**Hand-over after the visit: solar panel cleaning robot for a rental firm**

The firm rents machines to farms and roof owners, for a few days at a time. It wants a tracked robot that drives over solar panels by radio and washes them. Crews are untrained, drop things and drag the hose round corners. The firm's own bench must be able to replace worn parts. We expect 100 robots a year.

**Work**
- Clean a strip at least 1.0 m wide, and 1,200 m² an hour.
- Climb 25 per cent on wet glass. Stop and hold there on the stop button or a lost signal.
- Load the glass with no more than 15 kPa on average under the tracks. Cross 10 mm steps between panels without metal touching.
- Run 4 hours a charge at 24 V and a mean 400 W. The battery is changed on the roof without tools and weighs 20 kg at most.

**Water**
- Demineralised, 6 L/min, up to 10 bar, from a hose with a male G1/2 end.
- The robot drags 40 m of hose, which takes about 50 N. The hose connection must bear 100 N downwards and 400 N sideways when the hose snags.

**Handling**
- At most 1.6 m wide ready for work, for the firm's trailer.
- With the cleaning head off, which must need no tools, it passes a 1.0 m gate.
- At most 0.7 m high.
- It goes up in separate loads. Two people carry the heaviest, at most 60 kg.

**Surroundings:** outdoors, wet, IP65.

**Our shop:** sheet metal and machining in small lots. We make no moulds, and one person does all the welding.

---

**Weight, glass and grip**

I budget 72 kg: 45 for the machine, 12 for the cleaning head and 15 for the battery. A rough tally of the pieces comes nearer 85 kg, with the head at 15, so I calculate with 85 until a robot has been weighed.

On 25 per cent the slope pulls with 85 × 9.81 × 0.243 = 203 N. The hose adds 50 N and the brush about 45 N, so the tracks must give 298 N.

The belts touch the glass over 480 mm between the outer road wheels. Pad gaps and slits leave three quarters of that as rubber. With belts 100 wide the mean pressure is 834 N / (2 × 480 × 100 × 0.75 mm²) = 12 kPa. Belts 60 wide would give 19 kPa and fail. I take a T10 belt with steel cords, a centre guide and a soft EPDM tread, slit so that it bends round the pulleys.

**How wide a brush**

A 1,000 mm roller meets the strip width but leaves nothing for overlap. A 1,500 mm roller makes the robot 1.7 m wide with its motor and fittings. At 1,200 mm it is 1.40 m. Twelve bought modules of 100 mm slide on a 35 × 2.5 aluminium tube, and pegs carry the torque from one to the next, so the firm replaces only worn ones. At the motor's 10 N m peak the bristles drag with 125 N, which bends the tube by about 1.5 mm. The bristles work 10 mm deep, so that is harmless.

The brush motor gives 3.6 N m at 250 rpm. It stands at one end. At the other, a 6902 bearing slides in its housing, so length errors don't load the shaft.

Two 4 mm stainless arms carry the head. They pass up through the hood to form handles, and turn on 12 mm spring plungers. Smaller plungers lock the head in its raised position. When it is lowered, the arms' tails meet rubber buffers on M8 screws, and one turn changes the bristle depth by 3 mm. Nothing drives this axis. Its weight puts about 15 × 9.81 × 200 / 88 = 334 N on the two buffers. Acetal skids with ramps lift the brush over steps.

**Tracks that come apart on a bench**

Each track is a box of two 5 mm plates on ten spacers, with a toothed pulley at each end, two road wheels and a middle roller. Every shaft runs in two sealed stainless bearings, whose outer rings slide into turned cups. With the belt slackened, and the cover and ten bolts off, the outer plate pulls away and the belt can be changed. A rod and lock nut on each plate draw the front pulley forward.

The pulley's pitch radius is 54 mm, so the climb asks 298 / 2 × 0.054 = 8.0 N m a side. I allow 9 with belt losses. A 220 W motor with a 25:1 worm gives 0.6 × 25 × 0.75 = 11 N m, and 19 at the current limit. The coupling is rated for 17 and 34 at peak. The 19 N m peak is a belt pull of 351 N. With as much preload in each run, each of the shaft's two 6902 bearings carries 351 N, against a static rating near 2,000.

A straight gearmotor loses on room. Between plate and deck there are 191 mm. The 81 mm bell, a can of 105 and some 50 for a gearhead need 236. The worm unit, with its can upright, needs 142.

A 25:1 worm may run back, so each motor has a spring brake of 0.5 N m, about 12 at the pulley, where the slope asks 203 / 2 × 0.054 = 5.5. The receiver's stop relay feeds both the contactor and the brakes. The stop button or a lost signal therefore cuts the drives and lets the brakes close.

**The hose pulls at everything**

A connection on the deck would lay the hose in front of the tracks at every turn. I lift it on a swinging mast whose end reaches 590 mm from the centre, beyond the tracks at 440 and the tail at about 480, though not the tracks' corners at 630. The mast is a 32 × 2 tube of 6061, on a stainless spigot in two polymer bushes. An O-ring at the spigot's foot makes the socket the rotary joint as well.

A taller mast only lengthens the lever, so the inlet stands at 580 mm. Just above the spigot's stub the snag gives 400 N × 0.31 m + 100 N × 0.58 m = 182 N m. Over a section modulus of 1,331 mm³ that is 137 MPa, against a yield near 240. An 8 mm folded bridge carries the socket, bolted through deck and angles. I estimate 138 MPa in it, against 193; that is still to be tested.

Water runs through strainer, valve and tee to two pipes under the hood. Eight nozzles of 0.75 L/min at 3 bar use the 6 L/min. Their fans are 350 to 390 wide and at most 330 apart, so they overlap.

**Four hours in a case one person lifts**

Four hours at 400 W need 1,600 Wh. Lead-acid at 35 Wh/kg would weigh 46 kg. Seven lithium-ion cells of 266 Wh give 1,862 Wh and weigh 11.2 kg. They sit in a welded aluminium tub under a stainless shell with a foam gasket. The case's screws lie outside the sealed space; only the handle's two enter it, through bonded seals. Two thumb screws and a latched plug release the pack, and a key in the tray stops it going in backwards.

**Making and wiring it**

At 100 a year without moulds, the robot is cut and folded sheet, sawn sections, and turned aluminium, stainless and acetal. Welding is kept to the frame, the head's carrier and the battery tub. Whether one welder keeps up with two robots a week is open; the first ones must be timed. Control box, motors, valve, plungers and fittings are bought.

Battery leads are 10 mm². The drivers limit each motor to 20 A, so the pack gives 61.5 A at most, behind an 80 A fuse. Motor cables run in clips along the track covers. The brush cable is tied to the right-hand hose, with an arch of slack for lowering the head, and ends in a screwed plug.

The order is: weld frame and carrier; build the tracks on their inner plates; add motors; bolt both tracks to the frame; fit bridge, valve, box and receiver; then battery, head and mast. To take the head off, the user unplugs its cable, frees two push-in hoses and pulls the plungers.

**Checked against the brief**

- Strip: met, 1.2 m.
- Area: met for speed. 1,200 m²/h needs 20 m/min even on a 1.0 m strip; the drive reaches 60 running light and 48 at its rated load. How clean the glass gets is to be tested.
- Climbing and holding: drive and brakes meet it. Grip is to be tested, as the tracks need a friction of 298 / 809 = 0.37 on wet glass.
- Glass pressure: met, 12 kPa on average; it peaks under the wheels.
- Steps: met. The lowest metal runs 18 mm up, and about 11 at the deepest brush setting, where the skids, about 5 mm lower, touch first.
- Running time: met at 400 W by new cells, 1,862 / 400 = 4.7 hours. Below 86 per cent of their capacity it is missed, so they must be replaced by then. With all motors at their ratings, about 740 W, it is 2.5 hours.
- Battery: met, about 15 kg, changed without tools.
- Water: G1/2 and 6 L/min met. Valve, fittings and nozzles are rated for 10 bar or more; hoses and joints are to be pressure tested. Whether the aluminium in mast and socket bears demineralised water needs a soak test; if not, it must be anodised inside.
- Hose loads: met in the tube, to be tested in the bridge, and missed by the robot as a whole, which a snag can tip. On level glass a snag to the side tips with about 250 N m against 345 from the weight; a cross slope leaves less. Straight behind, it tips with 400 × 0.58 + 100 × 0.35 = 267 N m about the rear road wheels, against some 260 by my estimate, so the front may lift, and sooner when climbing; that is to be tested. Before release the robot needs a sensor for the hose's pull that stops the tracks before a snag can tip it, on a 25 per cent slope in any direction too. I have still to work out where it sits, as the mast turns freely and a cable can't follow it, at what pull it trips, and how soon the tracks then stop.
- Width: met, 1.40 m ready for work and 0.88 m with the head off and the mast turned back. The head comes off without tools.
- Height: met, 0.60 m.
- Heaviest load: not shown yet. It is 45 kg by budget but about 55 by my rough tally, too near 60 to trust. The first robot must be weighed and, if it is over, its plates and covers made lighter.
- IP65: the bought units are rated for it; the assembled robot is to be tested.
- Bench repair: met for belts, bearings, brush modules and skids, which slide off after the end plates. The cells are bonded in, so a worn battery is replaced whole.
- Drops: unproven. The firm must name a height, from which battery and head are then to be dropped.

Two more hazards remain. There are no edge sensors, so the operator must watch the panel's edge, and a moment's inattention can send 85 kg off the roof. Before release it needs sensors at all four corners that stop it short of an edge, even downhill on wet glass, which may cost top speed. That need is missed. With the friction of 0.37 that the climb asks, 25 per cent downhill leaves 9.81 × (0.37 × 0.970 − 0.243) = 1.1 m/s² for braking. The robot then runs on for about 0.45 m from 60 m/min and 0.05 m from 20, plus the sensor's delay. I have still to work out which sensor tells an edge from a gap between wet panels, how far beyond brush and tracks it must look, and what speed that allows. The model still lacks both these edge sensors and the sensor for the hose's pull. And the mast doesn't reach past the brush or the tracks' corners, so a hose swung there can fall on hood or track. Before release it needs a longer arm, with its bending worked out again, or guards that shed the hose.

design.py (build123d, millimetres) builds the pieces and their assembly, and ends with product, the parts list, where each made piece names the folder of its shop programs. Its other words: bodies: what moves as one, the first standing still; joins: how the copies of a body hold; joints: a tree, each at 0 in the pose drawn; stops: copies that meet at the end of a range; couples: gears, screws, belts and cables; rolls: how it runs on the floor; cables: drawn only; order: each copy with the way it comes from, and how far; show: about six seconds of the product at work; along: threaded on before the wire is fixed; yearly: how many are made in a year; spec: the ratings, loads, sizes and flows of such a product; drives: what moves each axis. Part 1 of 4:

FILE: design.py
"""Tracked solar panel cleaning robot. x points to the rear, y to its right, z up from the glass; the brush is parked."""
import functools
import math
from collections import defaultdict

from build123d import *


# ---------------------------------------------------------------- track units
BODY_L, TOP_Z = 930, 200
TRACK_Y = 363.5  # centre of each belt
PLATE_GAP, PLATE_T = 110, 5
PLATE_TOP, PLATE_END_Z, PLATE_LOW, PLATE_LOBE = 190, 102, 38, 30
INNER_Y, OUTER_Y = TRACK_Y - PLATE_GAP / 2 - PLATE_T, TRACK_Y + PLATE_GAP / 2 + PLATE_T
PULLEY_X, PULLEY_Z = 381, 120
ROAD_X, ROAD_Z, ROAD_D = 240, 90, 140
ROLLER_Z, ROLLER_D = 60, 80
SLOT_AHEAD, SLOT_BEHIND = 10, 3  # tension travel of the front pulley
WINDOW_D, WINDOWS = 42, [(s * x, z) for x, z in ((296, 100), (120, 72)) for s in (-1, 1)]
SPACER_D, SPACER_TAP = 14, 14
SPACERS = [(s * x, z) for x, z in ((317, 142), (330, 82), (156, 138), (156, 58), (60, 82)) for s in (-1, 1)]
DOWEL_D, DOWEL_END, DOWELS = 12, 8, [(s * 190, 157) for s in (-1, 1)]  # line up the two plates' bearings
SKIN_T = 1  # track covers and battery case
COVER_EDGE_Z, COVER_INNER_Z, SKIRT_Z, SKIRT_TOP_X, SKIRT_LOW_X = 150, 166, 92, 140, 62
COVER_SCREWS = [(s * x, z) for x, z in ((447, 159), (295, 159), (146, 159), (58, 104)) for s in (-1, 1)]
COVER_INNER_SCREWS = [(x, 177) for x in range(-350, 351, 175)]
CABLE_D, P_CLIP_AXIS, P_CLIP_REACH, P_CLIP_T = 12, 8.3, 13.5, 1.6
P_CLIPS = {-1: {0: -1, 175: 1, 350: 1}, 1: {175: 1, 350: 1}}  # by side: the cover screw's x, and cable above or below it
BELT_W, BELT_PITCH, BELT_TEETH = 100, 10, 188  # T10
BELT_LAND, TOOTH_H, TOOTH_ROOT, TOOTH_TIP = 0.9, 2.5, 5.3, 3.5  # T10
GUIDE_W, GUIDE_H = 9, 6  # centre guide of the belt
PADS, PAD_GAP, PAD_DEPTH = 27, 18, 4
BELT_BACK, SIPES, SIPE_W = 2.5, 3, 1  # the tread is slit down to the belt's back, so that it bends round the pulleys
PULLEY_TEETH, GROOVE_MOUTH, GROOVE_FLOOR, GROOVE_DEPTH = 34, 6.6, 3.4, 3.4  # T10
PULLEY_R = PULLEY_TEETH * BELT_PITCH / (2 * math.pi)  # pitch radius
PULLEY_D = round(2 * (PULLEY_R - BELT_LAND), 1)
ROAD_R = ROAD_D / 2 + TOOTH_H + BELT_LAND
TREAD = ROAD_Z - ROAD_R  # from the cords to the glass
WHEEL_W, HUB_W, GUIDE_SLOT = 80, 30, 10
PULLEY_RECESS, ROAD_RECESS, ROLLER_RECESS = 92, 124, 64
WEB_HOLE, WEB_PCD, WEB_HOLES = 20, 60, range(30, 360, 60)  # pulleys only: a finger can reach the road wheels
AXLE_D, AXLE_PRESS, AXLE_COLLAR, AXLE_COLLAR_W, SHOULDER_D = 20, 0.03, 24, 4, 18
BEARING_BORE, BEARING_D, BEARING_W = 15, 28, 7  # 6902-2RS
BEARING_SEAT, JOURNAL = BEARING_D + 0.01, BEARING_BORE + 0.01  # H7 and k6: the outer ring slides, the inner one is pressed on
CLIP_15, CLIP_20 = (14.3, 1.0, 1.1), (19.0, 1.2, 1.3)  # DIN 471: groove, ring and groove width
CUP_D, CUP_H, CUP_MOUTH, CUP_MOUTH_L = 45, 16.5, 32, 3.5
CUP_LIP, CUP_FLOOR, CUP_SEAT_L, CUP_ENTRY = 25, 10.5, 9, 28.5  # the bearing enters from inside the track, up to a lip
CUP_PILOT, CUP_PILOT_L, CUP_THREAD, CUP_RELIEF, CUP_TAIL = 36, 2, 35, 32.6, 14  # M35 x 1.5
IDLER_SHANK, IDLER_PLAY = 38, 0.5  # the front cups' nuts seat on a shoulder and leave them free in their slots, by 0.2 on the thickest plate
RING_NUT_D, RING_NUT_H = 52, 8  # KM7
END_FLOAT = 0.35  # each way; it takes up plates and spacers
BEARING_AT = PLATE_GAP / 2 + PLATE_T + CUP_FLOOR - BEARING_W - END_FLOAT  # from the belt's centre
CLIP_AT = BEARING_AT + BEARING_W
AXLE_HALF = PLATE_GAP / 2 + PLATE_T + CUP_H
STUB_D, STUB_L = 14, 20  # coupling end of the drive shaft
PULLEY_KEY, STUB_KEY = (6, 25, 3.5, 2.8), (5, 16, 3, 2.3)  # DIN 6885: width, length, depth in shaft and hub
TUG_T, TUG_NOSE, TUG_NOSE_W = 11, 32, 16  # a ring round each front cup, faced to its thickness
BLOCK_W, BLOCK_L, BLOCK_HOLES, ROD_FROM, ROD_L = 12, 36, 24, 20, 75  # its rod passes a block on the plate's front edge

# ---------------------------------------------------------------- gearmotors
CAN_D, CAN_FROM, CAN_TO, WORM_OFFSET = 60, 42, 147, 30
GEARBOX_D, GEARBOX_H, MOTOR_SPIGOT, MOTOR_SHAFT_L = 62, 48, 45, 30
MOTOR_PCD, MOTOR_BOLTS, MOTOR_LEAN = 70, (-90, 0, 90), 20
MOTOR_SOCKET = (-62, 28, -30)
WORM_END, BRAKE_D, BRAKE_L = 26, 50, 32  # cover of the 46 x 25 brake on the worm's lower end
BELL_L, BELL_D, BELL_WAIST, BELL_BORE, BELL_FOOT, BELL_HEAD = 81.5, 86, 54, 45.1, 8, 12
BELL_BOLTS, BELL_ACCESS, BELL_DRAIN = (45, 135, 225, 315), 11, 6
COUPLING_D, COUPLING_HUB, COUPLING_GAP = 40, 17, 16  # size 19 with short hubs

# ---------------------------------------------------------------- frame
CROSS_X, CROSS_Z, CROSS_W, CROSS_WALL = (-290, -100, 100, 290), 107, 30, 2
CROSS_L = 2 * (INNER_Y - PLATE_T)
CROSS_PLATE_W, CROSS_PLATE_H, CROSS_HOLES = 40, 78, 56
DECK_T = 3
DECK_Z = CROSS_Z + CROSS_W / 2 + DECK_T
DECK_STEPS = [(-430, 130), (-380, 195), (-52, 168), (305, 112), (412, 0)]  # from this x on, half its width
RAIL_W, RAIL_T, RAIL_Y, RAIL_L = 30, 4, 138, 2 * CROSS_X[2] - CROSS_W  # angles under the mast's feet
EAR_X, EAR_W, EAR_Y, EAR_TOP = -72, 40, -222, 168
PLUG_X, PLUG_Z, PLUG_L, PLUG_W, PLUG_T, PLUG_NECK = -52, 185, 84, 37, 26, 10
PLUG_LUG_Z, PLUG_LUG_T, PLUG_HOLES = 158, 4, 24
BRACKET_FRONT, BRACKET_L, BRACKET_H, BRACKET_WALL, BRACKET_TOP = -470, 130, 85, 8, 164
CHEEK_Y, BRACKET_FOOT_T, BRACKET_FOOT_H = 249, 12, 19
BRACKET_BOLTS = [(x, 152) for x in (-455, -420, -350)]
EYE_X, EYE_Y, EYE_SHANK, EYE_ANGLE, EYE_BRACKET_L, EYE_BOLT_PITCH, EYE_BOLT_Z = 447, 281, 22, 40, 36, 18, 140
PIVOT_X, PIVOT_Z, PIVOT_HOLE, PIVOT_BOSS = -450, 130, 12.1, 22
SADDLE_Z = PIVOT_Z - PIVOT_BOSS - 5.3  # a screw's head, 0.3 under the arm, carries it while the pivot is drawn
LOCK_X, LOCK_Z, LOCK_HOLE = -360, 95, 6.6
PIVOT_PLUNGER = dict(thread=20, length=33, pin=12, flats=22, head=10, knob=33, knob_h=32)  # a plunger's travel equals its pin's diameter
LOCK_PLUNGER = dict(thread=12, length=20, pin=6, flats=14, head=7, knob=25, knob_h=24)
STOP_X, STOP_Y, WORK_ANGLE = -362, 271, 20  # bristles 10 deep; a turn of the depth screws gives 3, and at 17 their plates seat
BUFFER_D, BUFFER_TIP, BUFFER_H, BUFFER_PLATE, BUFFER_STUD = 25, 20, 15, 2, 25
STOP_PAD_L, STOP_PAD_W, STOP_PAD_AT = 30, 14, 87  # passes beside the eye's shank as the module slides in

# ---------------------------------------------------------------- brush module: u runs back from the hood's ridge, w up from its top
RIDGE_X, RIDGE_Z, PARK_ANGLE = -720, 270, 23
HOOD_L, HOOD_W, HOOD_FRONT, HOOD_REAR, HOOD_FOLD, HOOD_SLOT = 1292, 246, 65, 77, 75, 6
HOOD_T, HOOD_LIP, HOOD_LIP_FOLD = 1.5, 14, 40
HOOD_SCREW_Y, HOOD_SCREW_U, HOOD_SCREW_DOWN = 628, 65, 36
BRUSH_U, BRUSH_W, BRUSH_D, BRUSH_L = 116, -93, 160, 1200
MODULE_L, CORE_D, SPIRAL_PITCH, TUFTS = 100, 58, 50, 20
CORE_BORE, CORE_GAP, PEG_D, PEG_L, PEG_PCD, PEG_ANGLES = 35.3, 0.2, 6, 6, 46.5, (60, 120, 270)  # uneven pegs drive and clock the modules
BRUSH_TUBE_D, BRUSH_TUBE_WALL, COLLAR_W, PIN_D, PIN_L = 35, 2.5, 16, 6, 55
BRUSH_TUBE_L = BRUSH_L + 2 * COLLAR_W
PLUG_IN, HUB_OUT, HUB_RELIEF, STUB_FLANGE, STUB_NECK, STUB_OUT = 36, 35, 22, 4, 30, 42
HUB_SHOULDER_D, HUB_SCREW_AT = 11, 29  # the motor's shaft stops on a shoulder, and the set screw bears 19 from its end
TUBE_D, TUBE_WALL, TUBE_L, TUBES = 20, 1.5, 1344, [(18, -78), (228, -78)]
SET_COLLAR_D, SET_COLLAR_W = 32, 14  # DIN 705
PIPE_D, PIPE_WALL, PIPE_L, PIPES = 12, 1.5, 1314, [(48, -20), (198, -20)]
PIPE_PITCH, PIPE_THREAD_L, PIPE_IN = 1, 14, 11  # M12 x 1: with the fittings unscrewed, end plates and skids slide off
PIPE_NUT, PIPE_NUT_L, PIPE_BRANCH = 19, 16, 18
NOZZLES, NOZZLE_HOLE, NOZZLE_AIM = (-430, -100, 100, 430), 4, (14, -8)
ARM_Y, ARM_T, ARM_ARCH, ARM_TAIL, ARM_NOSE, ARM_NOSE_R, RIB_Y = 260, 4, 84, 12, (0, -110), 24, 210
TAIL_L, TAIL_LOW = 110, 16  # behind and below the pivot
HANDLE = [(24, -2), (42, 55), (206, 55), (228, 22), (234, -2)]
HAND_HOLE = [(64, 0), (56, 42), (200, 42), (206, 0)]
END_Y, END_T, END_GAP, TAB_W, TAB_H = 640, 3, 10, 24, 22
END_FOOT = [(-10, -100), (12, -112), (206, -112), (258, -132), (272, -126)]
SKID_T, SKID_TOP = 6, -60  # its ramps lift the brush over a step before any metal meets it
SKID_SOLE = [(0, -116), (80, -149), (160, -149), (212, -113), (246, -104)]
SKID_WINDOW = [(162, -131), (132, -136), (100, -136), (70, -131)]
HOUSING_W, HOUSING_TOP, HOUSING_SIDE, HOUSING_LOW, HOUSING_T = 96, 45, 40, 52, 32
HOUSING_SCREWS = [(s * 39, w) for s in (-1, 1) for w in (36, -32)]
HOUSING_HOLES, HOUSING_SPIGOT = 50, 2.5
HOUSING_SEAT, HOUSING_RELIEF, HOUSING_RELIEF_D = 16, 23, 24  # the bearing floats 3 each way
HOUSING_TAP = (14, 10)  # spare M6: drilled and tapped depth
ADAPTER_T, ADAPTER_BORE, BRUSH_MOTOR_LEAN = 16, 38, 24
ADAPTER_KEY_HOLE = 6.6  # from below: way in for the hub's set screw and its key, and a drain
BRUSH_SOCKET, BRUSH_SOCKET_WAY = (22, 56, -36), 50  # the motor's socket looks to the rear

# ---------------------------------------------------------------- mast and water
BRIDGE_W, BRIDGE_TOP, BRIDGE_SHOULDER, BRIDGE_KNEE, BRIDGE_END = 70, 200, 80, 130, 168
BRIDGE_T, BRIDGE_BEND_R = 8, 12  # it bears a snagged hose by itself; past 0.3 of give the socket's foot also meets its hole in the deck
BRIDGE_BOLTS = [(x, y) for x in (-24, 24) for y in (-156, 156)]
SOCKET_D, SOCKET_L, SOCKET_FLANGE, SOCKET_FLANGE_T, SOCKET_PCD = 44, 82, 68, 8, 56  # below the cap
BUSH_BORE, BUSH_D, BUSH_DEPTH, BUSH_FLANGE_T, SEAL_BORE = 25, 28, 56, 1.5, 15
PORT_D, PORT_PITCH, PORT_DEPTH, PORT_CORE, PORT_CORE_DEPTH = 16.66, 1.337, 10, 15.3, 13  # G3/8
SPIGOT_NOSE, SPIGOT_JOURNAL, SPIGOT_COLLAR_D, SPIGOT_COLLAR, SPIGOT_NECK, SPIGOT_STUB, WATER_BORE = 18, 55, 44, 4, 7, 50, 8
NOSE_GROOVE = (11.7, 2.8)  # floor and width for an O-ring 11 x 2
THRUST_D, THRUST_T, MAST_SCREW_AT, MAST_MOUTH = 45, 1, 15, 29.6
CAP_T, CAP_BORE = 10, 33
MAST_D, MAST_WALL, MAST_RISE, MAST_BEND_R, MAST_BEND, MAST_ARM, MAST_HEADING = 32, 2, 218, 110, 86, 460, 99
SPIGOT_Z = BRIDGE_TOP + SOCKET_FLANGE_T + BUSH_FLANGE_T
MAST_Z = SPIGOT_Z + SPIGOT_COLLAR + SPIGOT_NECK
INLET_D, INLET_L, INLET_STUB, INLET_FLUTES, FLUTE_D, FLUTE_L = 36, 30, 36, 6, 8, 14
INLET_THREAD, INLET_PITCH, INLET_DEPTH, INLET_CORE, INLET_CORE_DEPTH = 20.96, 1.814, 14, 19.1, 18  # G1/2
MAST_TAP = (8, 6.8)  # M4: drilled and tapped depth
VALVE_X, VALVE_Y, VALVE_L, VALVE_AXIS, VALVE_HOLES = -403, 100, 50, 15, 30
HOSE_D, BRUSH_CABLE_D, VALVE_CABLE_D = 12, 10, 8
BUNDLE = [(232, 150, 6), (186, 240, 6), (192, 320, 6), (238, 440, 6), (260, 496, 42), (320, 568, 86)]  # u, y and w: the right hose, with the brush's cable tied to its front
HOSE_ARCH = (-472, 118, 236)  # between tee and hood: that hose's slack for lowering the brush
HOOD_TIES, FREE_TIES = [(0, 0.55), (2, 0.8)], [(3, 0.6), (4, 0.35)]  # on which leg of it, and how far along
HEAVY_TIE, LIGHT_TIE = (4.8, 1.3, 8, 5.6), (3.6, 1.2, 6.4, 4.6)  # strap's width and thickness, head's side and height
TIE_HOLE, DECK_TIE_AT = 6.5, (-386, -100)  # a tie passes through a hole at each side of what it holds down

# ---------------------------------------------------------------- electrics
BOX_X, BOX_L, BOX_W, BOX_H, BOX_WALL, BOX_LIP, LID_H, LID_RIM = -216, 310, 390, 88, 3, 3, 39, 10
BOX_POSTS = [(x, y) for x in (-142, 142) for y in (-182, 182)]
BOX_BOSS, BOX_FIXINGS = 13, [(x, y) for x in (-52, 100) for y in (-155, 155)]
BOSS_INSERT, POST_INSERT, BOX_VENT = 9, 14, (60, 1)  # blind brass inserts: no screw pierces the box
BIG_GLANDS, VALVE_OUT, GLAND_Z = [(-114, -1), (-60, -1), (-20, -1), (-20, 1)], (20, -1), 38
BRUSH_OUT, BRUSH_PLUG_AXIS, BRUSH_PLUG_LEAN = (-84, 1), 28, 10  # the module's cable unplugs here
ELBOW_AXIS, ELBOW_LEAN, SUPPLY_D, PACK_LEAD_D = 22, 40, 18, 16  # the sheathed supply cable leaves the box along its wall
ISOLATOR_Y, ISOLATOR_Z, ISOLATOR_W, ISOLATOR_HOLES = -51, 39, 66, 48
BEACON_AT, BEACON_D, BEACON_HOLES = (-67, 142), 72, 44
CHASSIS_FROM, CHASSIS_TO, CHASSIS_W = -96, 128, 336  # mounting plate
UNITS = {  # place on the mounting plate, foot, height and terminals
    "Track driver": ((62, -88), 100, 90, 30, ("plus", "minus", "left", "right", "signal")),
    "Brush driver": ((62, 5), 100, 60, 26, ("plus", "minus", "motor", "signal")),
    "Contactor": ((-48, -110), 70, 44, 52, ("in", "coil", "brush", "tracks")),
    "Fuse block": ((-43, 10), 102, 96, 34, ("minus", "plus", "drives", "board", "brush in", "tracks minus", "brush minus", "brush out")),
}
BOARD_AT, BOARD_L, BOARD_W, BOARD_T, BOARD_INSET, BOARD_LIFT, STANDOFF_HOLE = (50, 98), 110, 76, 1.6, 5, 10, 4.2
BOARD_HOLES = [(a * (BOARD_L / 2 - BOARD_INSET), b * (BOARD_W / 2 - BOARD_INSET)) for a in (-1, 0, 1) for b in (-1, 1)]
BOARD_PLUGS = {"supply": (-34, -28), "coil": (-15, -28), "brush": (12, -28), "tracks": (33, -28), "beacon": (-34, 28), "valve": (-14, 28), "radio": (14, 28), "brakes": (32, 28)}
RADIO_X, RADIO_L, RADIO_W, RADIO_H, RADIO_NOSE, RADIO_STEP = 365, 86, 170, 146, 66, 88
RADIO_GLAND = (-62, 40)  # in its back
RADIO_SEAM, RADIO_COVER_SCREWS = 12, [(x, 26) for x in (-14, 14)]
RADIO_FIXINGS = [(x, y) for x in (-25, 25) for y in (-60, 60)]
BATTERY_X, CASE_L, CASE_W, CASE_H, CASE_INSIDE, CASE_LIP = 160, 213, 298, 176, 264, 14
SHELL_FOOT, SHELL_PLAY = 9, 0.5  # inside the tray; each side, over the tub's rim
SHIM_W, SHIM_FROM, SHIM_TO = 13, 11, 156  # fills that play under the screws, where the shell's sides can spring
SHELL_STUDS, STUD_D, STUD_L = [(x, y) for x in (-70, 70) for y in (-141, 141)], 3, 16  # flush studs; nuts under the rim draw the shell down
GLAND_ROOM = 42  # the lip clears the gland's cap nut, however that stops
TUB_T, TUB_SIDE_T, TUB_H, RIM_W = 3, 2, 168, 12  # a welded tub under the shell
GASKET_T = 6  # the shell squeezes it to 4 on the tub's rim
CASE_SCREWS = [(s * 142, z) for s in (-1, 1) for z in (40, 100, 150)]  # like the locks, they lie outside the tub's end walls
CASE_LOCKS = [(s * 142, 17) for s in (-1, 1)]
CASE_KEY, KEY_W, KEY_H = -142, 20, 8  # a tab of the tray meets a notch in the tub's front
CASE_GLAND, GAUGE_AT, GAUGE_SIZE = (-25, 146), (12, 158), (34, 14)
TRAY_T, TRAY_H, TRAY_PLAY, TRAY_FLARE = 2, 29, 0.5, (5, 9)
TRAY_WEEP, TRAY_WEEPS = 6, [(s * 64, 12) for s in (-1, 1)]  # in the side rims
TRAY_X = BATTERY_X - TRAY_PLAY  # the thumb screws draw the case against its rear rim
CELLS, CELL_L, CELL_T, CELL_H, CELL_PITCH, POLE_X, POLE_H = 7, 174, 36, 125, 37, 60, 5
LINK_W, LINK_T, LINK_BOW, LINER_T = 20, 1, 4, 1  # the links' bows give as the cells swell
PAD_T, SEPARATOR_T = 4, 1.5  # the cells squeeze them to 3 and 1
CELL_RAIL, CELL_RAIL_Z = (15, 20), 70
BMS_SIZE, BMS_AT, FUSE_SIZE, FUSE_AT = (120, 70, 14), (0, 130), (50, 24, 14), (-55, 150)  # on the side walls, clear of the cells' vents
DOUBLER_L, DOUBLER_W, DOUBLER_T, HANDLE_FOOT = 178, 60, 3, 19
HANDLE_L, HANDLE_H, HANDLE_W, HANDLE_HOLES = 206, 58, 28, 150
HANDLE_SIDE_SCREW = (-75, 11)

CLEAR = {3: 3.4, 4: 4.5, 5: 5.5, 6: 6.6, 8: 9}
SINK = 2.24  # head of ISO 10642, times d
COARSE = {3: 0.5, 4: 0.7, 5: 0.8, 6: 1, 8: 1.25}
CLINCH = {4: (5.4, 7.9, 2), 5: (6.4, 8.7, 2), 6: (8.7, 11, 4)}  # hole, body, height
X, Y, Z = Vector(1, 0, 0), Vector(0, 1, 0), Vector(0, 0, 1)
LOW = (Align.CENTER, Align.CENTER, Align.MIN)
CUT = Mode.SUBTRACT


def sin(degrees):
    return math.sin(math.radians(degrees))


def cos(degrees):
    return math.cos(math.radians(degrees))


def circle_of(diameter, angles):
    return [(diameter / 2 * cos(a), diameter / 2 * sin(a)) for a in angles]


def square_of(side):
    return [(a * side / 2, b * side / 2) for a in (-1, 1) for b in (-1, 1)]


def in_hood(x, z):
    """u and w of a point of the parked robot."""
    dx, dz = x - RIDGE_X, z - RIDGE_Z
    return dx * cos(PARK_ANGLE) - dz * sin(PARK_ANGLE), dx * sin(PARK_ANGLE) + dz * cos(PARK_ANGLE)


PIVOT_U, PIVOT_W = in_hood(PIVOT_X, PIVOT_Z)
HOOD_SCREWS = [  # u, w and the angle of the face's outward normal
    (-HOOD_SCREW_DOWN * cos(HOOD_FOLD), -HOOD_SCREW_DOWN * sin(HOOD_FOLD), 90 + HOOD_FOLD),
    (HOOD_SCREW_U, 0, 90),
    (HOOD_W + HOOD_SCREW_DOWN * cos(HOOD_FOLD), -HOOD_SCREW_DOWN * sin(HOOD_FOLD), 90 - HOOD_FOLD),
]


# ================================================================ sketches and features
def outline(points, radius=0, plane=Plane.XY):
    with BuildSketch(plane) as sketch:
        Polygon(*points, align=None)
        if radius:
            fillet(sketch.vertices(), radius)
    return sketch.sketch


def half_section(*points):
    """Half section about z from (diameter, z) or (diameter, z, chamfer)."""
    corners, flat = [], [Vector(p[0] / 2, p[1]) for p in points]
    for k, (point, here) in enumerate(zip(points, flat)):
        if len(point) == 3:
            corners += [here + (other - here).normalized() * point[2] for other in (flat[k - 1], flat[(k + 1) % len(flat)])]
        else:
            corners.append(here)
    return outline(corners, plane=Plane.XZ)


def folded(points, t, plane, inside=None):
    """Section of sheet that lies left of the points; the bends' inside radius is one thickness, unless it is given."""
    face, inside = [Vector(p) for p in points], inside or t
    left = [Z.cross(b - a).normalized() for a, b in zip(face, face[1:])]
    back = [p + (m + n) * (t / (1 + m.dot(n))) for p, m, n in zip(face, [left[0], *left], [*left, left[-1]])]
    with BuildSketch(plane) as section:
        Polygon(*face, *back[::-1], align=None)
        for k in range(1, len(face) - 1):
            outer, inner = (face[k], back[k]) if left[k - 1].cross(left[k]).Z > 0 else (back[k], face[k])
            for corner, radius in ((outer, inside + t), (inner, inside)):
                fillet(section.vertices().sort_by_distance(corner)[0], radius)
    return section.sketch


def flange(centre, outward, width, high, t, reach, flare=None):
    """Folds a flange up from a sheet on z = 0; centre lies under the middle of its outer face, and a flare leans out and up from its top."""
    out = Vector(cos(outward), sin(outward))
    points = [(-reach, 0), (0, 0), (0, high), *([(flare[0], high + flare[1])] if flare else [])]
    extrude(folded(points, t, Plane(Vector(centre), out, out.cross(Z))), width / 2, both=True)


def rod(d, start, end, points=((0, 0),), plane=Plane.XY, mode=Mode.ADD):
    with Locations(plane.offset(min(start, end))):
        with Locations(*points):
            Cylinder(d / 2, abs(end - start), align=LOW, mode=mode)


def bore(d, start, end, points=((0, 0),), plane=Plane.XY):
    rod(d, start, end, points, plane, CUT)


def drilled(d, depth, at, along, tap=0, tap_depth=0):
    """A blind hole with its drill point, and its thread at the major diameter."""
    with Locations(Plane(at, z_dir=along)):
        Cylinder(d / 2, depth, align=LOW, mode=CUT)
        with Locations((0, 0, depth)):
            Cone(d / 2, 0, 0.3 * d, align=LOW, mode=CUT)
        if tap:
            Cylinder(tap / 2, tap_depth, align=LOW, mode=CUT)


def countersink(d, z, points):
    """For ISO 10642, in a face at z that looks up."""
    with Locations(*[(x, y, z - SINK * d / 2) for x, y in points]):
        Cone(0, SINK * d / 2, SINK * d / 2, align=LOW, mode=CUT)


def slab(length, width, start, end, at=(0, 0), radius=0, mode=Mode.ADD):
    corners = [(at[0] + a * length / 2, at[1] + b * width / 2) for a, b in ((-1, -1), (1, -1), (1, 1), (-1, 1))]
    extrude(outline(corners, radius, Plane.XY.offset(start)), end - start, dir=Z, mode=mode)


def hexagon(flats, start, end, mode=Mode.ADD):
    extrude(outline(circle_of(flats / cos(30), range(0, 360, 60)), plane=Plane.XY.offset(start)), end - start, dir=Z, mode=mode)


def keyseat(key, shaft, z, mode=CUT):
    """A key's pocket on the +x side of a shaft, or the key in it."""
    width, length, depth, _ = key
    with BuildSketch(Plane.YZ.offset(shaft / 2 - depth)) as seat:
        with Locations((0, z)):
            SlotOverall(length, width, rotation=90)
    extrude(seat.sketch, width, mode=mode)


def keyway(key, shaft, start, end):
    """A key's way on the +x side of a bore."""
    reach = shaft / 2 + key[3]
    slab(reach, key[0], start, end, (reach / 2, 0), mode=CUT)


# ================================================================ track units
FIXED_CUPS = [(PULLEY_X, PULLEY_Z), (ROAD_X, ROAD_Z), (0, ROLLER_Z), (-ROAD_X, ROAD_Z)]
SLOT_W = IDLER_SHANK + 0.1


def cup_seats(less=0):
    """Four holes and the front cup's slot."""
    with BuildSketch() as seats:
        with Locations(*FIXED_CUPS):
            Circle((CUP_PILOT - less) / 2)
        with Locations((-PULLEY_X + (SLOT_BEHIND - SLOT_AHEAD) / 2, PULLEY_Z)):
            SlotCenterToCenter(SLOT_AHEAD + SLOT_BEHIND, SLOT_W - less)
    return seats.sketch


def side_plate():
    """What both plates of a track share."""
    seats = cup_seats()
    with BuildSketch() as plate:
        half = [(ROAD_X, PLATE_LOW), (BODY_L / 2, PLATE_END_Z), (BODY_L / 2, PLATE_TOP)]
        Polygon(*half, *[(-x, z) for x, z in half[::-1]], align=None)
        with Locations((0, ROLLER_Z)):
            Circle(PLATE_LOBE)
        fillet(plate.vertices().filter_by(lambda v: v.Y > ROLLER_Z / 2 + 1), 4)
        add(seats, mode=CUT)
        with Locations(*SPACERS):
            Circle(CLEAR[6] / 2, mode=CUT)
        with Locations(*DOWELS):
            Circle(DOWEL_END / 2, mode=CUT)
    return plate.sketch


BLOCK_X = (BLOCK_W - BODY_L) / 2
BLOCK_SCREWS = [(BLOCK_X, PULLEY_Z + s * BLOCK_HOLES / 2) for s in (-1, 1)]
BELL_SCREWS = [(PULLEY_X + x, PULLEY_Z + z) for x, z in circle_of(MOTOR_PCD, BELL_BOLTS)]
CROSS_SCREWS = [(x, CROSS_Z + s * CROSS_HOLES / 2) for x in CROSS_X for s in (-1, 1)]
EYE_SCREWS = [(EYE_X + s * EYE_BOLT_PITCH / 2, EYE_BOLT_Z) for s in (-1, 1)]


def make_outer_plate():
    with BuildPart() as plate:
        extrude(side_plate(), PLATE_T)
        bore(WINDOW_D, 0, PLATE_T, WINDOWS)
        bore(5, 0, PLATE_T, COVER_SCREWS)  # M5
        bore(4, 0, PLATE_T, BLOCK_SCREWS)  # M4
    return plate.part


def make_inner_plate():
    with BuildPart() as plate:
        extrude(side_plate(), PLATE_T)
        bore(CLINCH[6][0], 0, PLATE_T, BELL_SCREWS + CROSS_SCREWS)
        bore(CLEAR[6], 0, PLATE_T, BRACKET_BOLTS + EYE_SCREWS)
        bore(5, 0, PLATE_T, COVER_INNER_SCREWS)  # M5
        bore(4, 0, PLATE_T, BLOCK_SCREWS)  # M4
    return plate.part


def make_track_cover():
    side = PLATE_GAP / 2 + PLATE_T + SKIN_T
    with BuildPart() as cover:
        section = [(side, COVER_INNER_Z - TOP_Z), (side, 0), (-side, 0), (-side, SKIRT_Z - TOP_Z)]
        extrude(folded(section, SKIN_T, Plane.YZ), BODY_L / 2, both=True)
        floor = Plane.XZ.shift_origin((0, 0, -TOP_Z))
        for s in (-1, 1):  # the skirt dips only at the middle
            scrap = [(s * SKIRT_LOW_X, SKIRT_Z), (s * BODY_L, SKIRT_Z), (s * BODY_L, COVER_EDGE_Z), (s * SKIRT_TOP_X, COVER_EDGE_Z)]
            extrude(outline(scrap, plane=floor), 2 * side, dir=-Y, mode=CUT)
        bore(CLEAR[5], 0, 2 * side, COVER_SCREWS, floor)
        bore(CLEAR[5], 0, -2 * side, COVER_INNER_SCREWS, floor)
    return cover.part


def make_plate_spacer():
    with BuildPart() as spacer:
        revolve(half_section((0, 0), (SPACER_D, 0, 0.5), (SPACER_D, PLATE_GAP, 0.5), (0, PLATE_GAP)))
        drilled(5, SPACER_TAP + 4, (0, 0, 0), Z, 6, SPACER_TAP)
        drilled(5, SPACER_TAP + 4, (0, 0, PLATE_GAP), -Z, 6, SPACER_TAP)
    return spacer.part


def make_plate_dowel():
    end, body, tip = DOWEL_END - 0.04, PLATE_GAP / 2 - 0.2, PLATE_GAP / 2 + PLATE_T - 0.3
    half = [(0, tip), (end, tip, 0.8), (end, body), (DOWEL_D, body, 0.5)]
    with BuildPart() as dowel:
        revolve(half_section(*half, *[(d, -z, *more) for d, z, *more in half[::-1]]))
    return dowel.part


def cup(relief_at, *neck):
    """z = 0 lies on the plate's outside; neck leads from the thread's relief to the head."""
    seat, mouth = CUP_FLOOR - CUP_SEAT_L, CUP_H - CUP_MOUTH_L
    revolve(half_section(
        (CUP_ENTRY, -CUP_TAIL, 1), (CUP_THREAD, -CUP_TAIL, 1), (CUP_THREAD, relief_at), (CUP_RELIEF, relief_at), *neck, (CUP_D, CUP_H, 1), (CUP_MOUTH, CUP_H, 0.5),
        (CUP_MOUTH, mouth), (CUP_LIP, mouth), (CUP_LIP, CUP_FLOOR), (BEARING_SEAT, CUP_FLOOR), (BEARING_SEAT, seat), (CUP_ENTRY, seat - 1)))


def make_bearing_cup():
    pilot = CUP_PILOT - 0.05
    with BuildPart() as part:
        cup(-PLATE_T, (CUP_RELIEF, -CUP_PILOT_L), (pilot, -CUP_PILOT_L, 0.5), (pilot, 0), (CUP_D, 0))
    return part.part


IDLER_SHOULDER = -PLATE_T - IDLER_PLAY
IDLER_RELIEF = IDLER_SHOULDER - 2.5


def make_idler_cup():
    with BuildPart() as part:
        cup(IDLER_RELIEF, (CUP_RELIEF, IDLER_SHOULDER), (IDLER_SHANK, IDLER_SHOULDER, 0.3), (IDLER_SHANK, TUG_T), (CUP_D, TUG_T))
    return part.part


def make_tension_tug():
    """Its nose points along +x, to the front of the robot."""
    with BuildPart() as tug:
        with BuildSketch() as ring:
            Circle(CUP_D / 2)
            Rectangle(TUG_NOSE, TUG_NOSE_W, align=(Align.MIN, Align.CENTER))
            fillet(ring.vertices().filter_by(lambda v: abs(v.Y) > 1), 2)
        extrude(amount=TUG_T)
        bore(IDLER_SHANK + 0.3, 0, TUG_T)
        bore(6, 0, TUG_NOSE, [(0, TUG_T / 2)], Plane.YZ)  # M6
    return tug.part


def clip_groove(shaft, clip, start, way):
    groove, _, width = clip
    end = start + way * width
    revolve(half_section((groove, start), (shaft + 1, start), (shaft + 1, end), (groove, end)), mode=CUT)


def axle(inner_end):
    """Wheel seat with collar and circlip between two journals; +z is inboard."""
    seat, body, collar = AXLE_D + AXLE_PRESS, SHOULDER_D, HUB_W / 2 + AXLE_COLLAR_W
    revolve(half_section(
        (0, -AXLE_HALF), (JOURNAL, -AXLE_HALF, 0.8), (JOURNAL, -BEARING_AT), (body, -BEARING_AT, 0.3), (body, -collar - 1), (seat, -collar),
        (seat, HUB_W / 2), (AXLE_COLLAR, HUB_W / 2, 0.3), (AXLE_COLLAR, collar, 0.3), (body, collar), (body, BEARING_AT, 0.3), (JOURNAL, BEARING_AT), *inner_end))
    clip_groove(AXLE_D, CLIP_20, -HUB_W / 2, -1)
    for way in (-1, 1):
        clip_groove(BEARING_BORE, CLIP_15, way * CLIP_AT, way)


def make_axle():
    """The wheel's seat is knurled, as warm acetal would let go of a plain one; it is drawn plain"""
    with BuildPart() as shaft:
        axle([(JOURNAL, AXLE_HALF, 0.8), (0, AXLE_HALF)])
    return shaft.part


STUB_KEY_AT = AXLE_HALF + STUB_L - 1.5 - STUB_KEY[1] / 2


def make_drive_shaft():
    with BuildPart() as shaft:
        axle([(JOURNAL, AXLE_HALF, 0.3), (STUB_D, AXLE_HALF), (STUB_D, AXLE_HALF + STUB_L, 0.5), (0, AXLE_HALF + STUB_L)])
        keyseat(PULLEY_KEY, AXLE_D, 0)
        keyseat(STUB_KEY, STUB_D, STUB_KEY_AT)
    return shaft.part


def wheel_cuts(d, recess, guide_depth):
    """Bore, both recesses and the groove for the belt's guide."""
    edge, hub = WHEEL_W / 2, HUB_W / 2
    half = [(recess + 2, edge), (recess, edge - 1), (recess, hub), (AXLE_D + 1.6, hub), (AXLE_D, hub - 0.8)]
    revolve(half_section((0, edge), *half, *[(a, -z) for a, z in half[::-1]], (0, -edge)), mode=CUT)
    floor, slot = d - 2 * guide_depth, GUIDE_SLOT / 2
    revolve(half_section((floor, -slot), (d + 2, -slot), (d + 2, slot), (floor, slot)), mode=CUT)


PULLEY_GUIDE, WHEEL_GUIDE = GUIDE_H + 0.7, GUIDE_H - TOOTH_H + 0.7


def pulley_teeth():
    """Outline of the toothed bar, with a groove on +x."""
    r, points = PULLEY_D / 2, []
    mouth = math.sqrt(r * r - GROOVE_MOUTH ** 2 / 4)
    groove = [(mouth, -GROOVE_MOUTH / 2), (r - GROOVE_DEPTH, -GROOVE_FLOOR / 2), (r - GROOVE_DEPTH, GROOVE_FLOOR / 2), (mouth, GROOVE_MOUTH / 2)]
    for k in range(PULLEY_TEETH):
        a = 360 * k / PULLEY_TEETH
        points += [(x * cos(a) - y * sin(a), x * sin(a) + y * cos(a)) for x, y in groove]
    return points


def make_track_pulley():
    with BuildPart() as pulley:
        extrude(outline(pulley_teeth()), WHEEL_W / 2, both=True)
        wheel_cuts(PULLEY_D, PULLEY_RECESS, PULLEY_GUIDE)
        keyway(PULLEY_KEY, AXLE_D, -HUB_W / 2, HUB_W / 2)
        bore(WEB_HOLE, -HUB_W / 2, HUB_W / 2, circle_of(WEB_PCD, WEB_HOLES))
    return pulley.part


def plain_wheel(d, recess):
    revolve(half_section((0, -WHEEL_W / 2), (d, -WHEEL_W / 2, 1.5), (d, WHEEL_W / 2, 1.5), (0, WHEEL_W / 2)))
    wheel_cuts(d, recess, WHEEL_GUIDE)


def make_road_wheel():
    with BuildPart() as wheel:
        plain_wheel(ROAD_D, ROAD_RECESS)
    return wheel.part


def make_middle_roller():
    with BuildPart() as roller:
        plain_wheel(ROLLER_D, ROLLER_RECESS)
    return roller.part


def make_tension_block():
    with BuildPart() as block:
        slab(BLOCK_W, BLOCK_L, 0, BLOCK_W)
        screws = [(0, s * BLOCK_HOLES / 2) for s in (-1, 1)]
        bore(CLEAR[4], 0, BLOCK_W, screws)
        countersink(4, BLOCK_W, screws)
        bore(CLEAR[6], -BLOCK_W, BLOCK_W, [(0, TUG_T / 2)], Plane.YZ)
    return block.part


BELL_TAPS = circle_of(MOTOR_PCD, [a - MOTOR_LEAN for a in MOTOR_BOLTS])


def make_motor_bell():
    """z runs from the gearbox to the track."""
    foot = BELL_L - BELL_FOOT
    with BuildPart() as bell:
        revolve(half_section(
            (BELL_BORE, 0, 0.8), (BELL_D, 0, 0.5), (BELL_D, BELL_HEAD), (BELL_WAIST, BELL_HEAD), (BELL_WAIST, foot), (BELL_D, foot),
            (BELL_D, BELL_L, 0.5), (BELL_BORE, BELL_L, 0.8)))
        bore(CLEAR[6], foot, BELL_L, circle_of(MOTOR_PCD, BELL_BOLTS))
        bore(BELL_ACCESS, 0, BELL_HEAD, circle_of(MOTOR_PCD, BELL_BOLTS))  # way in for screw and driver
        bore(6, 0, BELL_HEAD, BELL_TAPS)  # M6
        bore(BELL_DRAIN, 0, BELL_D, [(0, BELL_L / 2)], Plane.XZ)
    return bell.part


BELT_RISE = math.degrees(math.atan2(PULLEY_Z - ROAD_Z, PULLEY_X - ROAD_X) + math.asin((ROAD_R - PULLEY_R) / math.hypot(PULLEY_X - ROAD_X, PULLEY_Z - ROAD_Z)))
BELT_WRAPS = [  # clockwise: centre, pitch radius, first and last angle
    (Vector(PULLEY_X, PULLEY_Z), PULLEY_R, 90, BELT_RISE - 90),
    (Vector(ROAD_X, ROAD_Z), ROAD_R, BELT_RISE - 90, -90),
    (Vector(-ROAD_X, ROAD_Z), ROAD_R, -90, -90 - BELT_RISE),
    (Vector(-PULLEY_X, PULLEY_Z), PULLEY_R, -90 - BELT_RISE, -270),
]
BELT_RUNS = [math.sqrt((a[0] - b[0]).length ** 2 - (a[1] - b[1]) ** 2) for a, b in zip(BELT_WRAPS, BELT_WRAPS[1:] + BELT_WRAPS[:1])]
BELT_L = sum(BELT_RUNS) + sum(r * math.radians(a - b) for _, r, a, b in BELT_WRAPS)


def on_belt(s, h):
    """The point s along the cords from the middle of the top run, and h outside them."""
    s = (s - PULLEY_X) % BELT_L
    for (centre, r, first, last), run in zip(BELT_WRAPS, BELT_RUNS):
        wrap = r * math.radians(first - last)
        if s <= wrap + run + 1e-6:
            a = first - math.degrees(min(s, wrap) / r)
            return centre + Vector(cos(a), sin(a)) * (r + h) + Vector(sin(a), -cos(a)) * max(s - wrap, 0)
        s -= wrap + run


def belt_loop(h):
    with BuildSketch() as loop:
        with BuildLine():
            arcs = [CenterArc(centre, r + h, first, last - first) for centre, r, first, last in BELT_WRAPS]
            for a, b in zip(arcs, arcs[1:] + arcs[:1]):
                Line(a @ 1, b @ 0)
        make_face()
    return loop.sketch


def make_track_belt():
    tooth = [(-TOOTH_ROOT / 2, 0), (-TOOTH_TIP / 2, TOOTH_H), (TOOTH_TIP / 2, TOOTH_H), (TOOTH_ROOT / 2, 0)]
    gap = [(PAD_GAP / 2, TREAD + 1), (PAD_GAP / 8, TREAD - PAD_DEPTH), (SIPE_W, BELT_BACK)]
    sipe = [(SIPE_W / 2, TREAD + 1), (SIPE_W / 2, BELT_BACK)]
    inside = outline([on_belt(k * BELT_L / BELT_TEETH + s, -BELT_LAND - h) for k in range(BELT_TEETH) for s, h in tooth][::-1])
    halves = [sipe if k % SIPES else gap for k in range(PADS * SIPES)]
    gaps = [outline([on_belt(k * BELT_L / len(halves) + way * s, h) for way in (-1, 1) for s, h in half[::-way]]) for k, half in enumerate(halves)]
    tread, guide, bore_line = belt_loop(TREAD), belt_loop(2), belt_loop(-BELT_LAND - GUIDE_H)
    with BuildPart() as belt:
        with BuildSketch(Plane.XY.offset(-BELT_W / 2)):
            add(tread)
            add([inside, *gaps], mode=CUT)
        extrude(amount=BELT_W, dir=Z)
        with BuildSketch(Plane.XY.offset(-GUIDE_W / 2)):
            add(guide)
            add(bore_line, mode=CUT)
        extrude(amount=GUIDE_W, dir=Z)
    return belt.part


# ================================================================ frame
def make_cross_tube():
    with BuildPart() as tube:
        slab(CROSS_W, CROSS_W, -CROSS_L / 2, CROSS_L / 2)
        slab(CROSS_W - 2 * CROSS_WALL, CROSS_W - 2 * CROSS_WALL, -CROSS_L / 2, CROSS_L / 2, mode=CUT)
    return tube.part


def make_cross_plate():
    with BuildPart() as plate:
        slab(CROSS_PLATE_W, CROSS_PLATE_H, 0, PLATE_T, radius=8)
        bore(7, 0, PLATE_T, [(0, s * CROSS_HOLES / 2) for s in (-1, 1)])
        bore(8, 0, PLATE_T)  # vents the tube
    return plate.part


RAIL_SCREWS = [(x, y - RAIL_Y) for x, y in BRIDGE_BOLTS if y > 0]


def make_deck_rail():
    """Its origin lies on the angle's upper inner corner."""
    with BuildPart() as rail:
        slab(RAIL_L, RAIL_W, -RAIL_W, 0, (0, RAIL_W / 2))
        slab(RAIL_L, RAIL_W, -RAIL_W, -RAIL_T, (0, RAIL_W / 2 + RAIL_T), mode=CUT)
        bore(7, -RAIL_T, 0, RAIL_SCREWS)
    return rail.part


PLUG_SCREWS = [(EAR_X + s * PLUG_HOLES / 2, PLUG_LUG_Z) for s in (-1, 1)]
VALVE_SCREWS = [(VALVE_X, VALVE_Y + s * VALVE_HOLES / 2) for s in (-1, 1)]
BOX_SCREWS = [(BOX_X + x, y) for x, y in BOX_POSTS]
RADIO_SCREWS = [(RADIO_X + x, y) for x, y in RADIO_FIXINGS]


def tie_holes(width):
    return [(s * (width / 2 + 2), 0) for s in (-1, 1)]


def make_deck():
    half = [(x, w) for (start, w), (end, _) in zip(DECK_STEPS, DECK_STEPS[1:]) for x in (start, end)]
    under = DECK_Z - DECK_T
    with BuildPart() as deck:
        extrude(outline([*[(x, -w) for x, w in half], *half[::-1]], 6), DECK_T)
        flange((EAR_X, EAR_Y), -90, EAR_W, EAR_TOP - under, DECK_T, 70)  # carries the battery plug
        bore(SOCKET_D + 0.6, 0, DECK_T)
        bore(CLEAR[6], 0, DECK_T, BRIDGE_BOLTS)
        bore(CLEAR[5], 0, DECK_T, BOX_SCREWS + RADIO_SCREWS + VALVE_SCREWS)
        bore(CLEAR[3], -EAR_Y - DECK_T, -EAR_Y, [(x, z - under) for x, z in PLUG_SCREWS], Plane.XZ)
        bore(TIE_HOLE, 0, DECK_T, [(DECK_TIE_AT[0] + x, DECK_TIE_AT[1]) for x, _ in tie_holes(VALVE_CABLE_D)])
        bore(10, 0, DECK_T, [(TRAY_X, 0)])  # drains the tray
    return deck.part


TUB_SIDE, TUB_END = CASE_L / 2 - SKIN_T - SHELL_PLAY, CASE_INSIDE / 2 + TUB_T
TRAY_L, TRAY_W = CASE_L + 2 * (TRAY_PLAY + TRAY_T), 2 * (TUB_END + TRAY_PLAY + TRAY_T)


def make_battery_tray():
    """The side rims stand in the case's recessed ends; the rear one reaches out to the thumb screws."""
    with BuildPart() as tray:
        slab(TRAY_L - 6 * TRAY_T, TRAY_W - 4 * TRAY_T, 0, TRAY_T, (-TRAY_T, 0))
        flange((TRAY_L / 2, 0), 0, CASE_W + 14, TRAY_H, TRAY_T, 16, TRAY_FLARE)
        flange((-TRAY_L / 2, 0), 180, TRAY_W - 44, TRAY_H, TRAY_T, 10, TRAY_FLARE)
        for s in (-1, 1):
            flange((0, s * TRAY_W / 2), s * 90, TRAY_L - 44, TRAY_H, TRAY_T, 10, TRAY_FLARE)
        flange((2 - TUB_SIDE, CASE_KEY - TRAY_T / 2), -90, KEY_W, TRAY_T + KEY_H, TRAY_T, 20)
        bore(CLEAR[6], TRAY_L / 2 - TRAY_T, TRAY_L / 2, [(y, z + TRAY_T) for y, z in CASE_LOCKS], Plane.YZ)
        bore(TRAY_WEEP, -TRAY_W, TRAY_W, TRAY_WEEPS, Plane.XZ)
        bore(10, 0, TRAY_T)  # drain
    return tray.part


def bracket_point(x, z):
    return x - BRACKET_FRONT, z - BRACKET_TOP


BRACKET_W = INNER_Y - CHEEK_Y
BRACKET_SECTION = [  # inboard and up
    (0, 0), (0, -BRACKET_FOOT_H), (BRACKET_FOOT_T, -BRACKET_FOOT_H), (BRACKET_FOOT_T, -BRACKET_WALL), (BRACKET_W - BRACKET_WALL, -BRACKET_WALL),
    (BRACKET_W - BRACKET_WALL, -BRACKET_H), (BRACKET_W, -BRACKET_H), (BRACKET_W, 0)]
CHEEK_TAPS = [(PIVOT_X, PIVOT_Z, PIVOT_PLUNGER["thread"], 1.5), (LOCK_X, LOCK_Z, LOCK_PLUNGER["thread"], 1.5), (PIVOT_X, SADDLE_Z, 6, 1)]  # x, z, thread, pitch


def carrier_bracket():
    """An unequal channel, back up; its origin is the upper front corner on the track's plate, and +y is inboard."""
    with BuildPart() as bracket:
        extrude(outline(BRACKET_SECTION, plane=Plane.YZ), BRACKET_L, dir=X)
        bore(6, 0, -BRACKET_FOOT_T, [bracket_point(*p) for p in BRACKET_BOLTS], Plane.XZ)  # M6
        for x, z, d, _ in CHEEK_TAPS:
            bore(d, BRACKET_WALL - BRACKET_W, -BRACKET_W, [bracket_point(x, z)], Plane.XZ)
        bore(CLEAR[8], -BRACKET_WALL, 0, [(-EYE_X - BRACKET_FRONT, INNER_Y - EYE_Y)])
        bore(8, -BRACKET_WALL, 0, [(STOP_X - BRACKET_FRONT, INNER_Y - STOP_Y)])  # M8
    return bracket.part


def make_left_carrier_bracket():
    return carrier_bracket()


def make_right_carrier_bracket():
    return mirror(carrier_bracket(), Plane.XZ)


def make_eye_bracket():
    with BuildPart() as bracket:
        slab(EYE_BRACKET_L, EYE_ANGLE, -EYE_ANGLE, 0, (0, EYE_ANGLE / 2))
        slab(EYE_BRACKET_L, EYE_ANGLE, -EYE_ANGLE, -BRACKET_WALL, (0, EYE_ANGLE / 2 + BRACKET_WALL), mode=CUT)
        bore(6, 0, -BRACKET_WALL, [(x - EYE_X, z - BRACKET_TOP) for x, z in EYE_SCREWS], Plane.XZ)  # M6
        bore(CLEAR[8], -BRACKET_WALL, 0, [(0, INNER_Y - EYE_Y)])
    return bracket.part


# ================================================================ brush module
def beside(corners, start):
    """Corners of a line that runs parallel to these from start on."""
    ways, line = [(b - a).normalized() for a, b in zip(corners, corners[1:])], [start]
    for corner, way, after in zip(corners[1:], ways, ways[1:] + ways[-1:]):
        line.append(line[-1] + way * ((corner - line[-1]).dot(way + after) / way.dot(way + after)))
    return line

BUNDLE_W = HOSE_D + BRUSH_CABLE_D
HOSE_LINE = [Vector(p) for p in BUNDLE]
CABLE_LINE = beside(HOSE_LINE, HOSE_LINE[0] + Z.cross(HOSE_LINE[1] - HOSE_LINE[0]).normalized() * (BUNDLE_W / 2))


def tie_plane(leg, share):
    """On the underside of hose and cable: x runs across from the cable to the hose, and y along them."""
    way = HOSE_LINE[leg + 1] - HOSE_LINE[leg]
    hose, across = HOSE_LINE[leg] + way * share, way.cross((HOSE_LINE[leg] - CABLE_LINE[leg]).cross(way)).normalized()
    up = across.cross(way).normalized()
    return Plane(hose - across * (BRUSH_CABLE_D / 2) - up * (HOSE_D / 2), across, up)


def make_hood():
    brow = Vector(cos(HOOD_FOLD), sin(HOOD_FOLD)) * -HOOD_FRONT
    lip = brow - Vector(cos(HOOD_FOLD + HOOD_LIP_FOLD), sin(HOOD_FOLD + HOOD_LIP_FOLD)) * HOOD_LIP
    section = [(HOOD_W + HOOD_REAR * cos(HOOD_FOLD), -HOOD_REAR * sin(HOOD_FOLD)), (HOOD_W, 0), (0, 0), brow, lip]
    with BuildPart() as hood:
        extrude(folded(section, HOOD_T, Plane.XZ), HOOD_L / 2, both=True)
        down, out = Vector(-cos(HOOD_FOLD), 0, -sin(HOOD_FOLD)), Vector(-sin(HOOD_FOLD), 0, cos(HOOD_FOLD))
        for y in (-ARM_Y, ARM_Y):  # the arms' slots end in a round hole just past the ridge
            slab(HOOD_W + 40, HOOD_SLOT, -100, 1, (HOOD_W / 2 + 20, y), mode=CUT)
            face = Plane(Y * y, down, out)
            extrude(outline([(-3, -HOOD_SLOT / 2), (3, -HOOD_SLOT / 2), (3, HOOD_SLOT / 2), (-3, HOOD_SLOT / 2)], plane=face), 5, both=True, mode=CUT)
            bore(HOOD_SLOT, -5, 5, [(3, 0)], face)
        for u, w, a in HOOD_SCREWS:
            bore(CLEAR[5], -3, 3, [(s * HOOD_SCREW_Y, 0) for s in (-1, 1)], Plane((u, 0, w), Y, (cos(a), 0, sin(a))))
        for tie in HOOD_TIES:
            bore(TIE_HOLE, -HOOD_T, 0, tie_holes(BUNDLE_W), tie_plane(*tie))
    return hood.part


def arch(back, t):
    """A plate that spans the brush and is threaded on both tubes and both pipes; back is its edge from the ridge on."""
    with BuildSketch() as plate:
        Polygon(*[ARM_NOSE, (ARM_NOSE[0], -66), *back][::-1], align=None)
        fillet(plate.vertices().sort_by_distance(ARM_NOSE)[1:], 8)
        fillet(plate.vertices().sort_by_distance(ARM_NOSE)[0], ARM_NOSE_R)
        with Locations((BRUSH_U, BRUSH_W)):
            Circle(ARM_ARCH, mode=CUT)
        fillet(plate.vertices().filter_by(lambda v: v.Y < BRUSH_W and abs(math.dist((v.X, v.Y), (BRUSH_U, BRUSH_W)) - ARM_ARCH) < 0.01), 3)
    extrude(plate.sketch, t, dir=Z)
    bore(TUBE_D + 0.2, 0, t, TUBES)
    bore(PIPE_D + 0.2, 0, t, PIPES)


def make_hood_rib():
    with BuildPart() as rib:
        arch([(HANDLE[0][0], -HOOD_T), (HANDLE[-1][0], -HOOD_T), (248, -95)], END_T)
    return rib.part


def make_carrier_arm():
    top, low, end = PIVOT_W + ARM_TAIL, PIVOT_W - TAIL_LOW, PIVOT_U + TAIL_L
    with BuildPart() as arm:
        arch([*HANDLE, (250, top), (end, top), (end, low), (PIVOT_U - 8, low), (244, -95)], ARM_T)
        with BuildSketch():  # rests on the saddle
            with Locations((PIVOT_U, PIVOT_W)):
                Circle(PIVOT_BOSS)
                Rectangle(2 * PIVOT_BOSS, PIVOT_BOSS, align=(Align.CENTER, Align.MIN), mode=CUT)
        extrude(amount=ARM_T)
        extrude(outline(HAND_HOLE[::-1], 10), ARM_T, dir=Z, mode=CUT)
        bore(PIVOT_HOLE, 0, ARM_T, [(PIVOT_U, PIVOT_W)])
        bore(LOCK_HOLE, 0, ARM_T, [in_hood(LOCK_X, LOCK_Z)])
    return arm.part


def make_stop_pad():
    """Widens the arm's tail under the depth screw's buffer."""
    with BuildPart() as pad:
        slab(STOP_PAD_L, STOP_PAD_W, 0, ARM_T)
        fillet(pad.edges().filter_by(Axis.Z).group_by(Axis.Y)[-1], 4)
    return pad.part


def make_skid():
    """Threaded on both tubes inside an end plate; the brush's collar passes through its window."""
    sides = [(SKID_SOLE[-1][0], SKID_TOP), (SKID_WINDOW[0][0], SKID_TOP), *SKID_WINDOW, (SKID_WINDOW[-1][0], SKID_TOP), (SKID_SOLE[0][0], SKID_TOP)]
    with BuildPart() as skid:
        extrude(outline([*SKID_SOLE, *sides], 4), SKID_T, dir=Z)
        bore(TUBE_D + 0.3, 0, SKID_T, TUBES)
    return skid.part


def make_handle_grip():
    hole = outline(HAND_HOLE[::-1], 10)
    with BuildPart() as grip:
        with BuildSketch():
            offset(hole, 6)
            offset(hole, -5, mode=CUT)
        extrude(amount=ARM_T / 2 + 2.5, both=True, dir=Z)
        with BuildSketch():
            offset(hole, 8)
            add(hole, mode=CUT)
        extrude(amount=ARM_T / 2, both=True, dir=Z, mode=CUT)
        slab(600, 100, -10, 10, (0, 28 - 50), mode=CUT)
    return grip.part


def plain_tube(d, wall, length):
    rod(d, -length / 2, length / 2)
    bore(d - 2 * wall, -length / 2, length / 2)


def make_hood_tube():
    with BuildPart() as tube:
        plain_tube(TUBE_D, TUBE_WALL, TUBE_L)
    return tube.part


def make_spray_pipe():
    with BuildPart() as pipe:
        plain_tube(PIPE_D, PIPE_WALL, PIPE_L)
        bore(NOZZLE_HOLE, 0, PIPE_D, [(0, z) for z in NOZZLES], Plane.YZ)
    return pipe.part


ADAPTER_SCREWS = [(BRUSH_U + u, BRUSH_W + w) for u, w in circle_of(MOTOR_PCD, [a - BRUSH_MOTOR_LEAN for a in BELL_BOLTS])]
HOOD_TABS = [(Vector(u - HOOD_T * cos(a), w - HOOD_T * sin(a)), Vector(cos(a), sin(a))) for u, w, a in HOOD_SCREWS]
TAB_HOLE = END_Y - HOOD_SCREW_Y
BEARING_SCREWS = [(BRUSH_U + u, BRUSH_W + w) for u, w in HOUSING_SCREWS]


def end_plate(hole, screws):
    """Drawn in u and w, with the hood's three tabs folded up."""
    inset = END_GAP * math.tan(math.radians(HOOD_FOLD / 2))
    flare = lambda down: (down - END_GAP) / math.tan(math.radians(HOOD_FOLD))
    edge = [(inset - flare(66), -66), *END_FOOT, (HOOD_W - inset + flare(90), -90), (HOOD_W - inset, -END_GAP), (inset, -END_GAP)]
    lobe = housing_outline()
    with BuildPart() as plate:
        with BuildSketch() as blank:
            add(outline(edge, 5))
            with Locations((BRUSH_U, BRUSH_W)):
                add(lobe)
            fillet(blank.vertices().filter_by(lambda v: abs(v.Y - END_FOOT[1][1]) < 0.01 and abs(v.X - BRUSH_U) < HOUSING_LOW), 5)
        extrude(amount=END_T, dir=Z)
        for (foot, out), (*_, a) in zip(HOOD_TABS, HOOD_SCREWS):
            flange(foot, a, TAB_W, TAB_H, END_T, END_GAP + 4)
            bore(CLINCH[5][0], -END_T - 1, 1, plane=Plane(foot + Z * TAB_HOLE, z_dir=out))
        bore(MOTOR_SPIGOT + 0.3, 0, END_T, [(BRUSH_U, BRUSH_W)])
        bore(TUBE_D + 0.3, 0, END_T, TUBES)
        bore(PIPE_D + 0.6, 0, END_T, PIPES)
        bore(hole, 0, END_T, screws)
    return plate.part


def make_motor_end_plate():
    return end_plate(CLEAR[6], ADAPTER_SCREWS)


def make_bearing_end_plate():
    return mirror(end_plate(CLINCH[5][0], BEARING_SCREWS), Plane.XY)


def housing_outline():
    half = HOUSING_W / 2
    with BuildSketch() as sketch:
        with BuildLine():
            Polyline((half, -HOUSING_SIDE), (half, HOUSING_TOP), (-half, HOUSING_TOP), (-half, -HOUSING_SIDE))
            ThreePointArc((-half, -HOUSING_SIDE), (0, -HOUSING_LOW), (half, -HOUSING_SIDE))
        make_face()
        fillet(sketch.vertices(), 3)
    return sketch.sketch


def make_bearing_housing():
    with BuildPart() as housing:
        extrude(housing_outline(), HOUSING_T, dir=Z)
        revolve(half_section((0, -HOUSING_SPIGOT), (MOTOR_SPIGOT, -HOUSING_SPIGOT, 0.5), (MOTOR_SPIGOT, 0), (0, 0)))
        revolve(half_section(
            (0, -HOUSING_SPIGOT), (BEARING_SEAT + 1, -HOUSING_SPIGOT), (BEARING_SEAT, 0.5 - HOUSING_SPIGOT), (BEARING_SEAT, HOUSING_SEAT),
            (HOUSING_RELIEF_D, HOUSING_SEAT), (HOUSING_RELIEF_D, HOUSING_RELIEF), (0, HOUSING_RELIEF)), mode=CUT)
        bore(CLEAR[5], 0, HOUSING_T, HOUSING_SCREWS)
        countersink(5, HOUSING_T, HOUSING_SCREWS)
        for u, w in square_of(HOUSING_HOLES):
            drilled(5, HOUSING_TAP[0], (u, w, HOUSING_T), -Z, 6, HOUSING_TAP[1])
    return housing.part


MOTOR_FROM_TUBE = END_Y + ADAPTER_T - BRUSH_TUBE_L / 2
KEY_HOLE_AXIS = Plane((0, 0, MOTOR_FROM_TUBE - HUB_SCREW_AT), z_dir=(sin(BRUSH_MOTOR_LEAN), -cos(BRUSH_MOTOR_LEAN), 0))
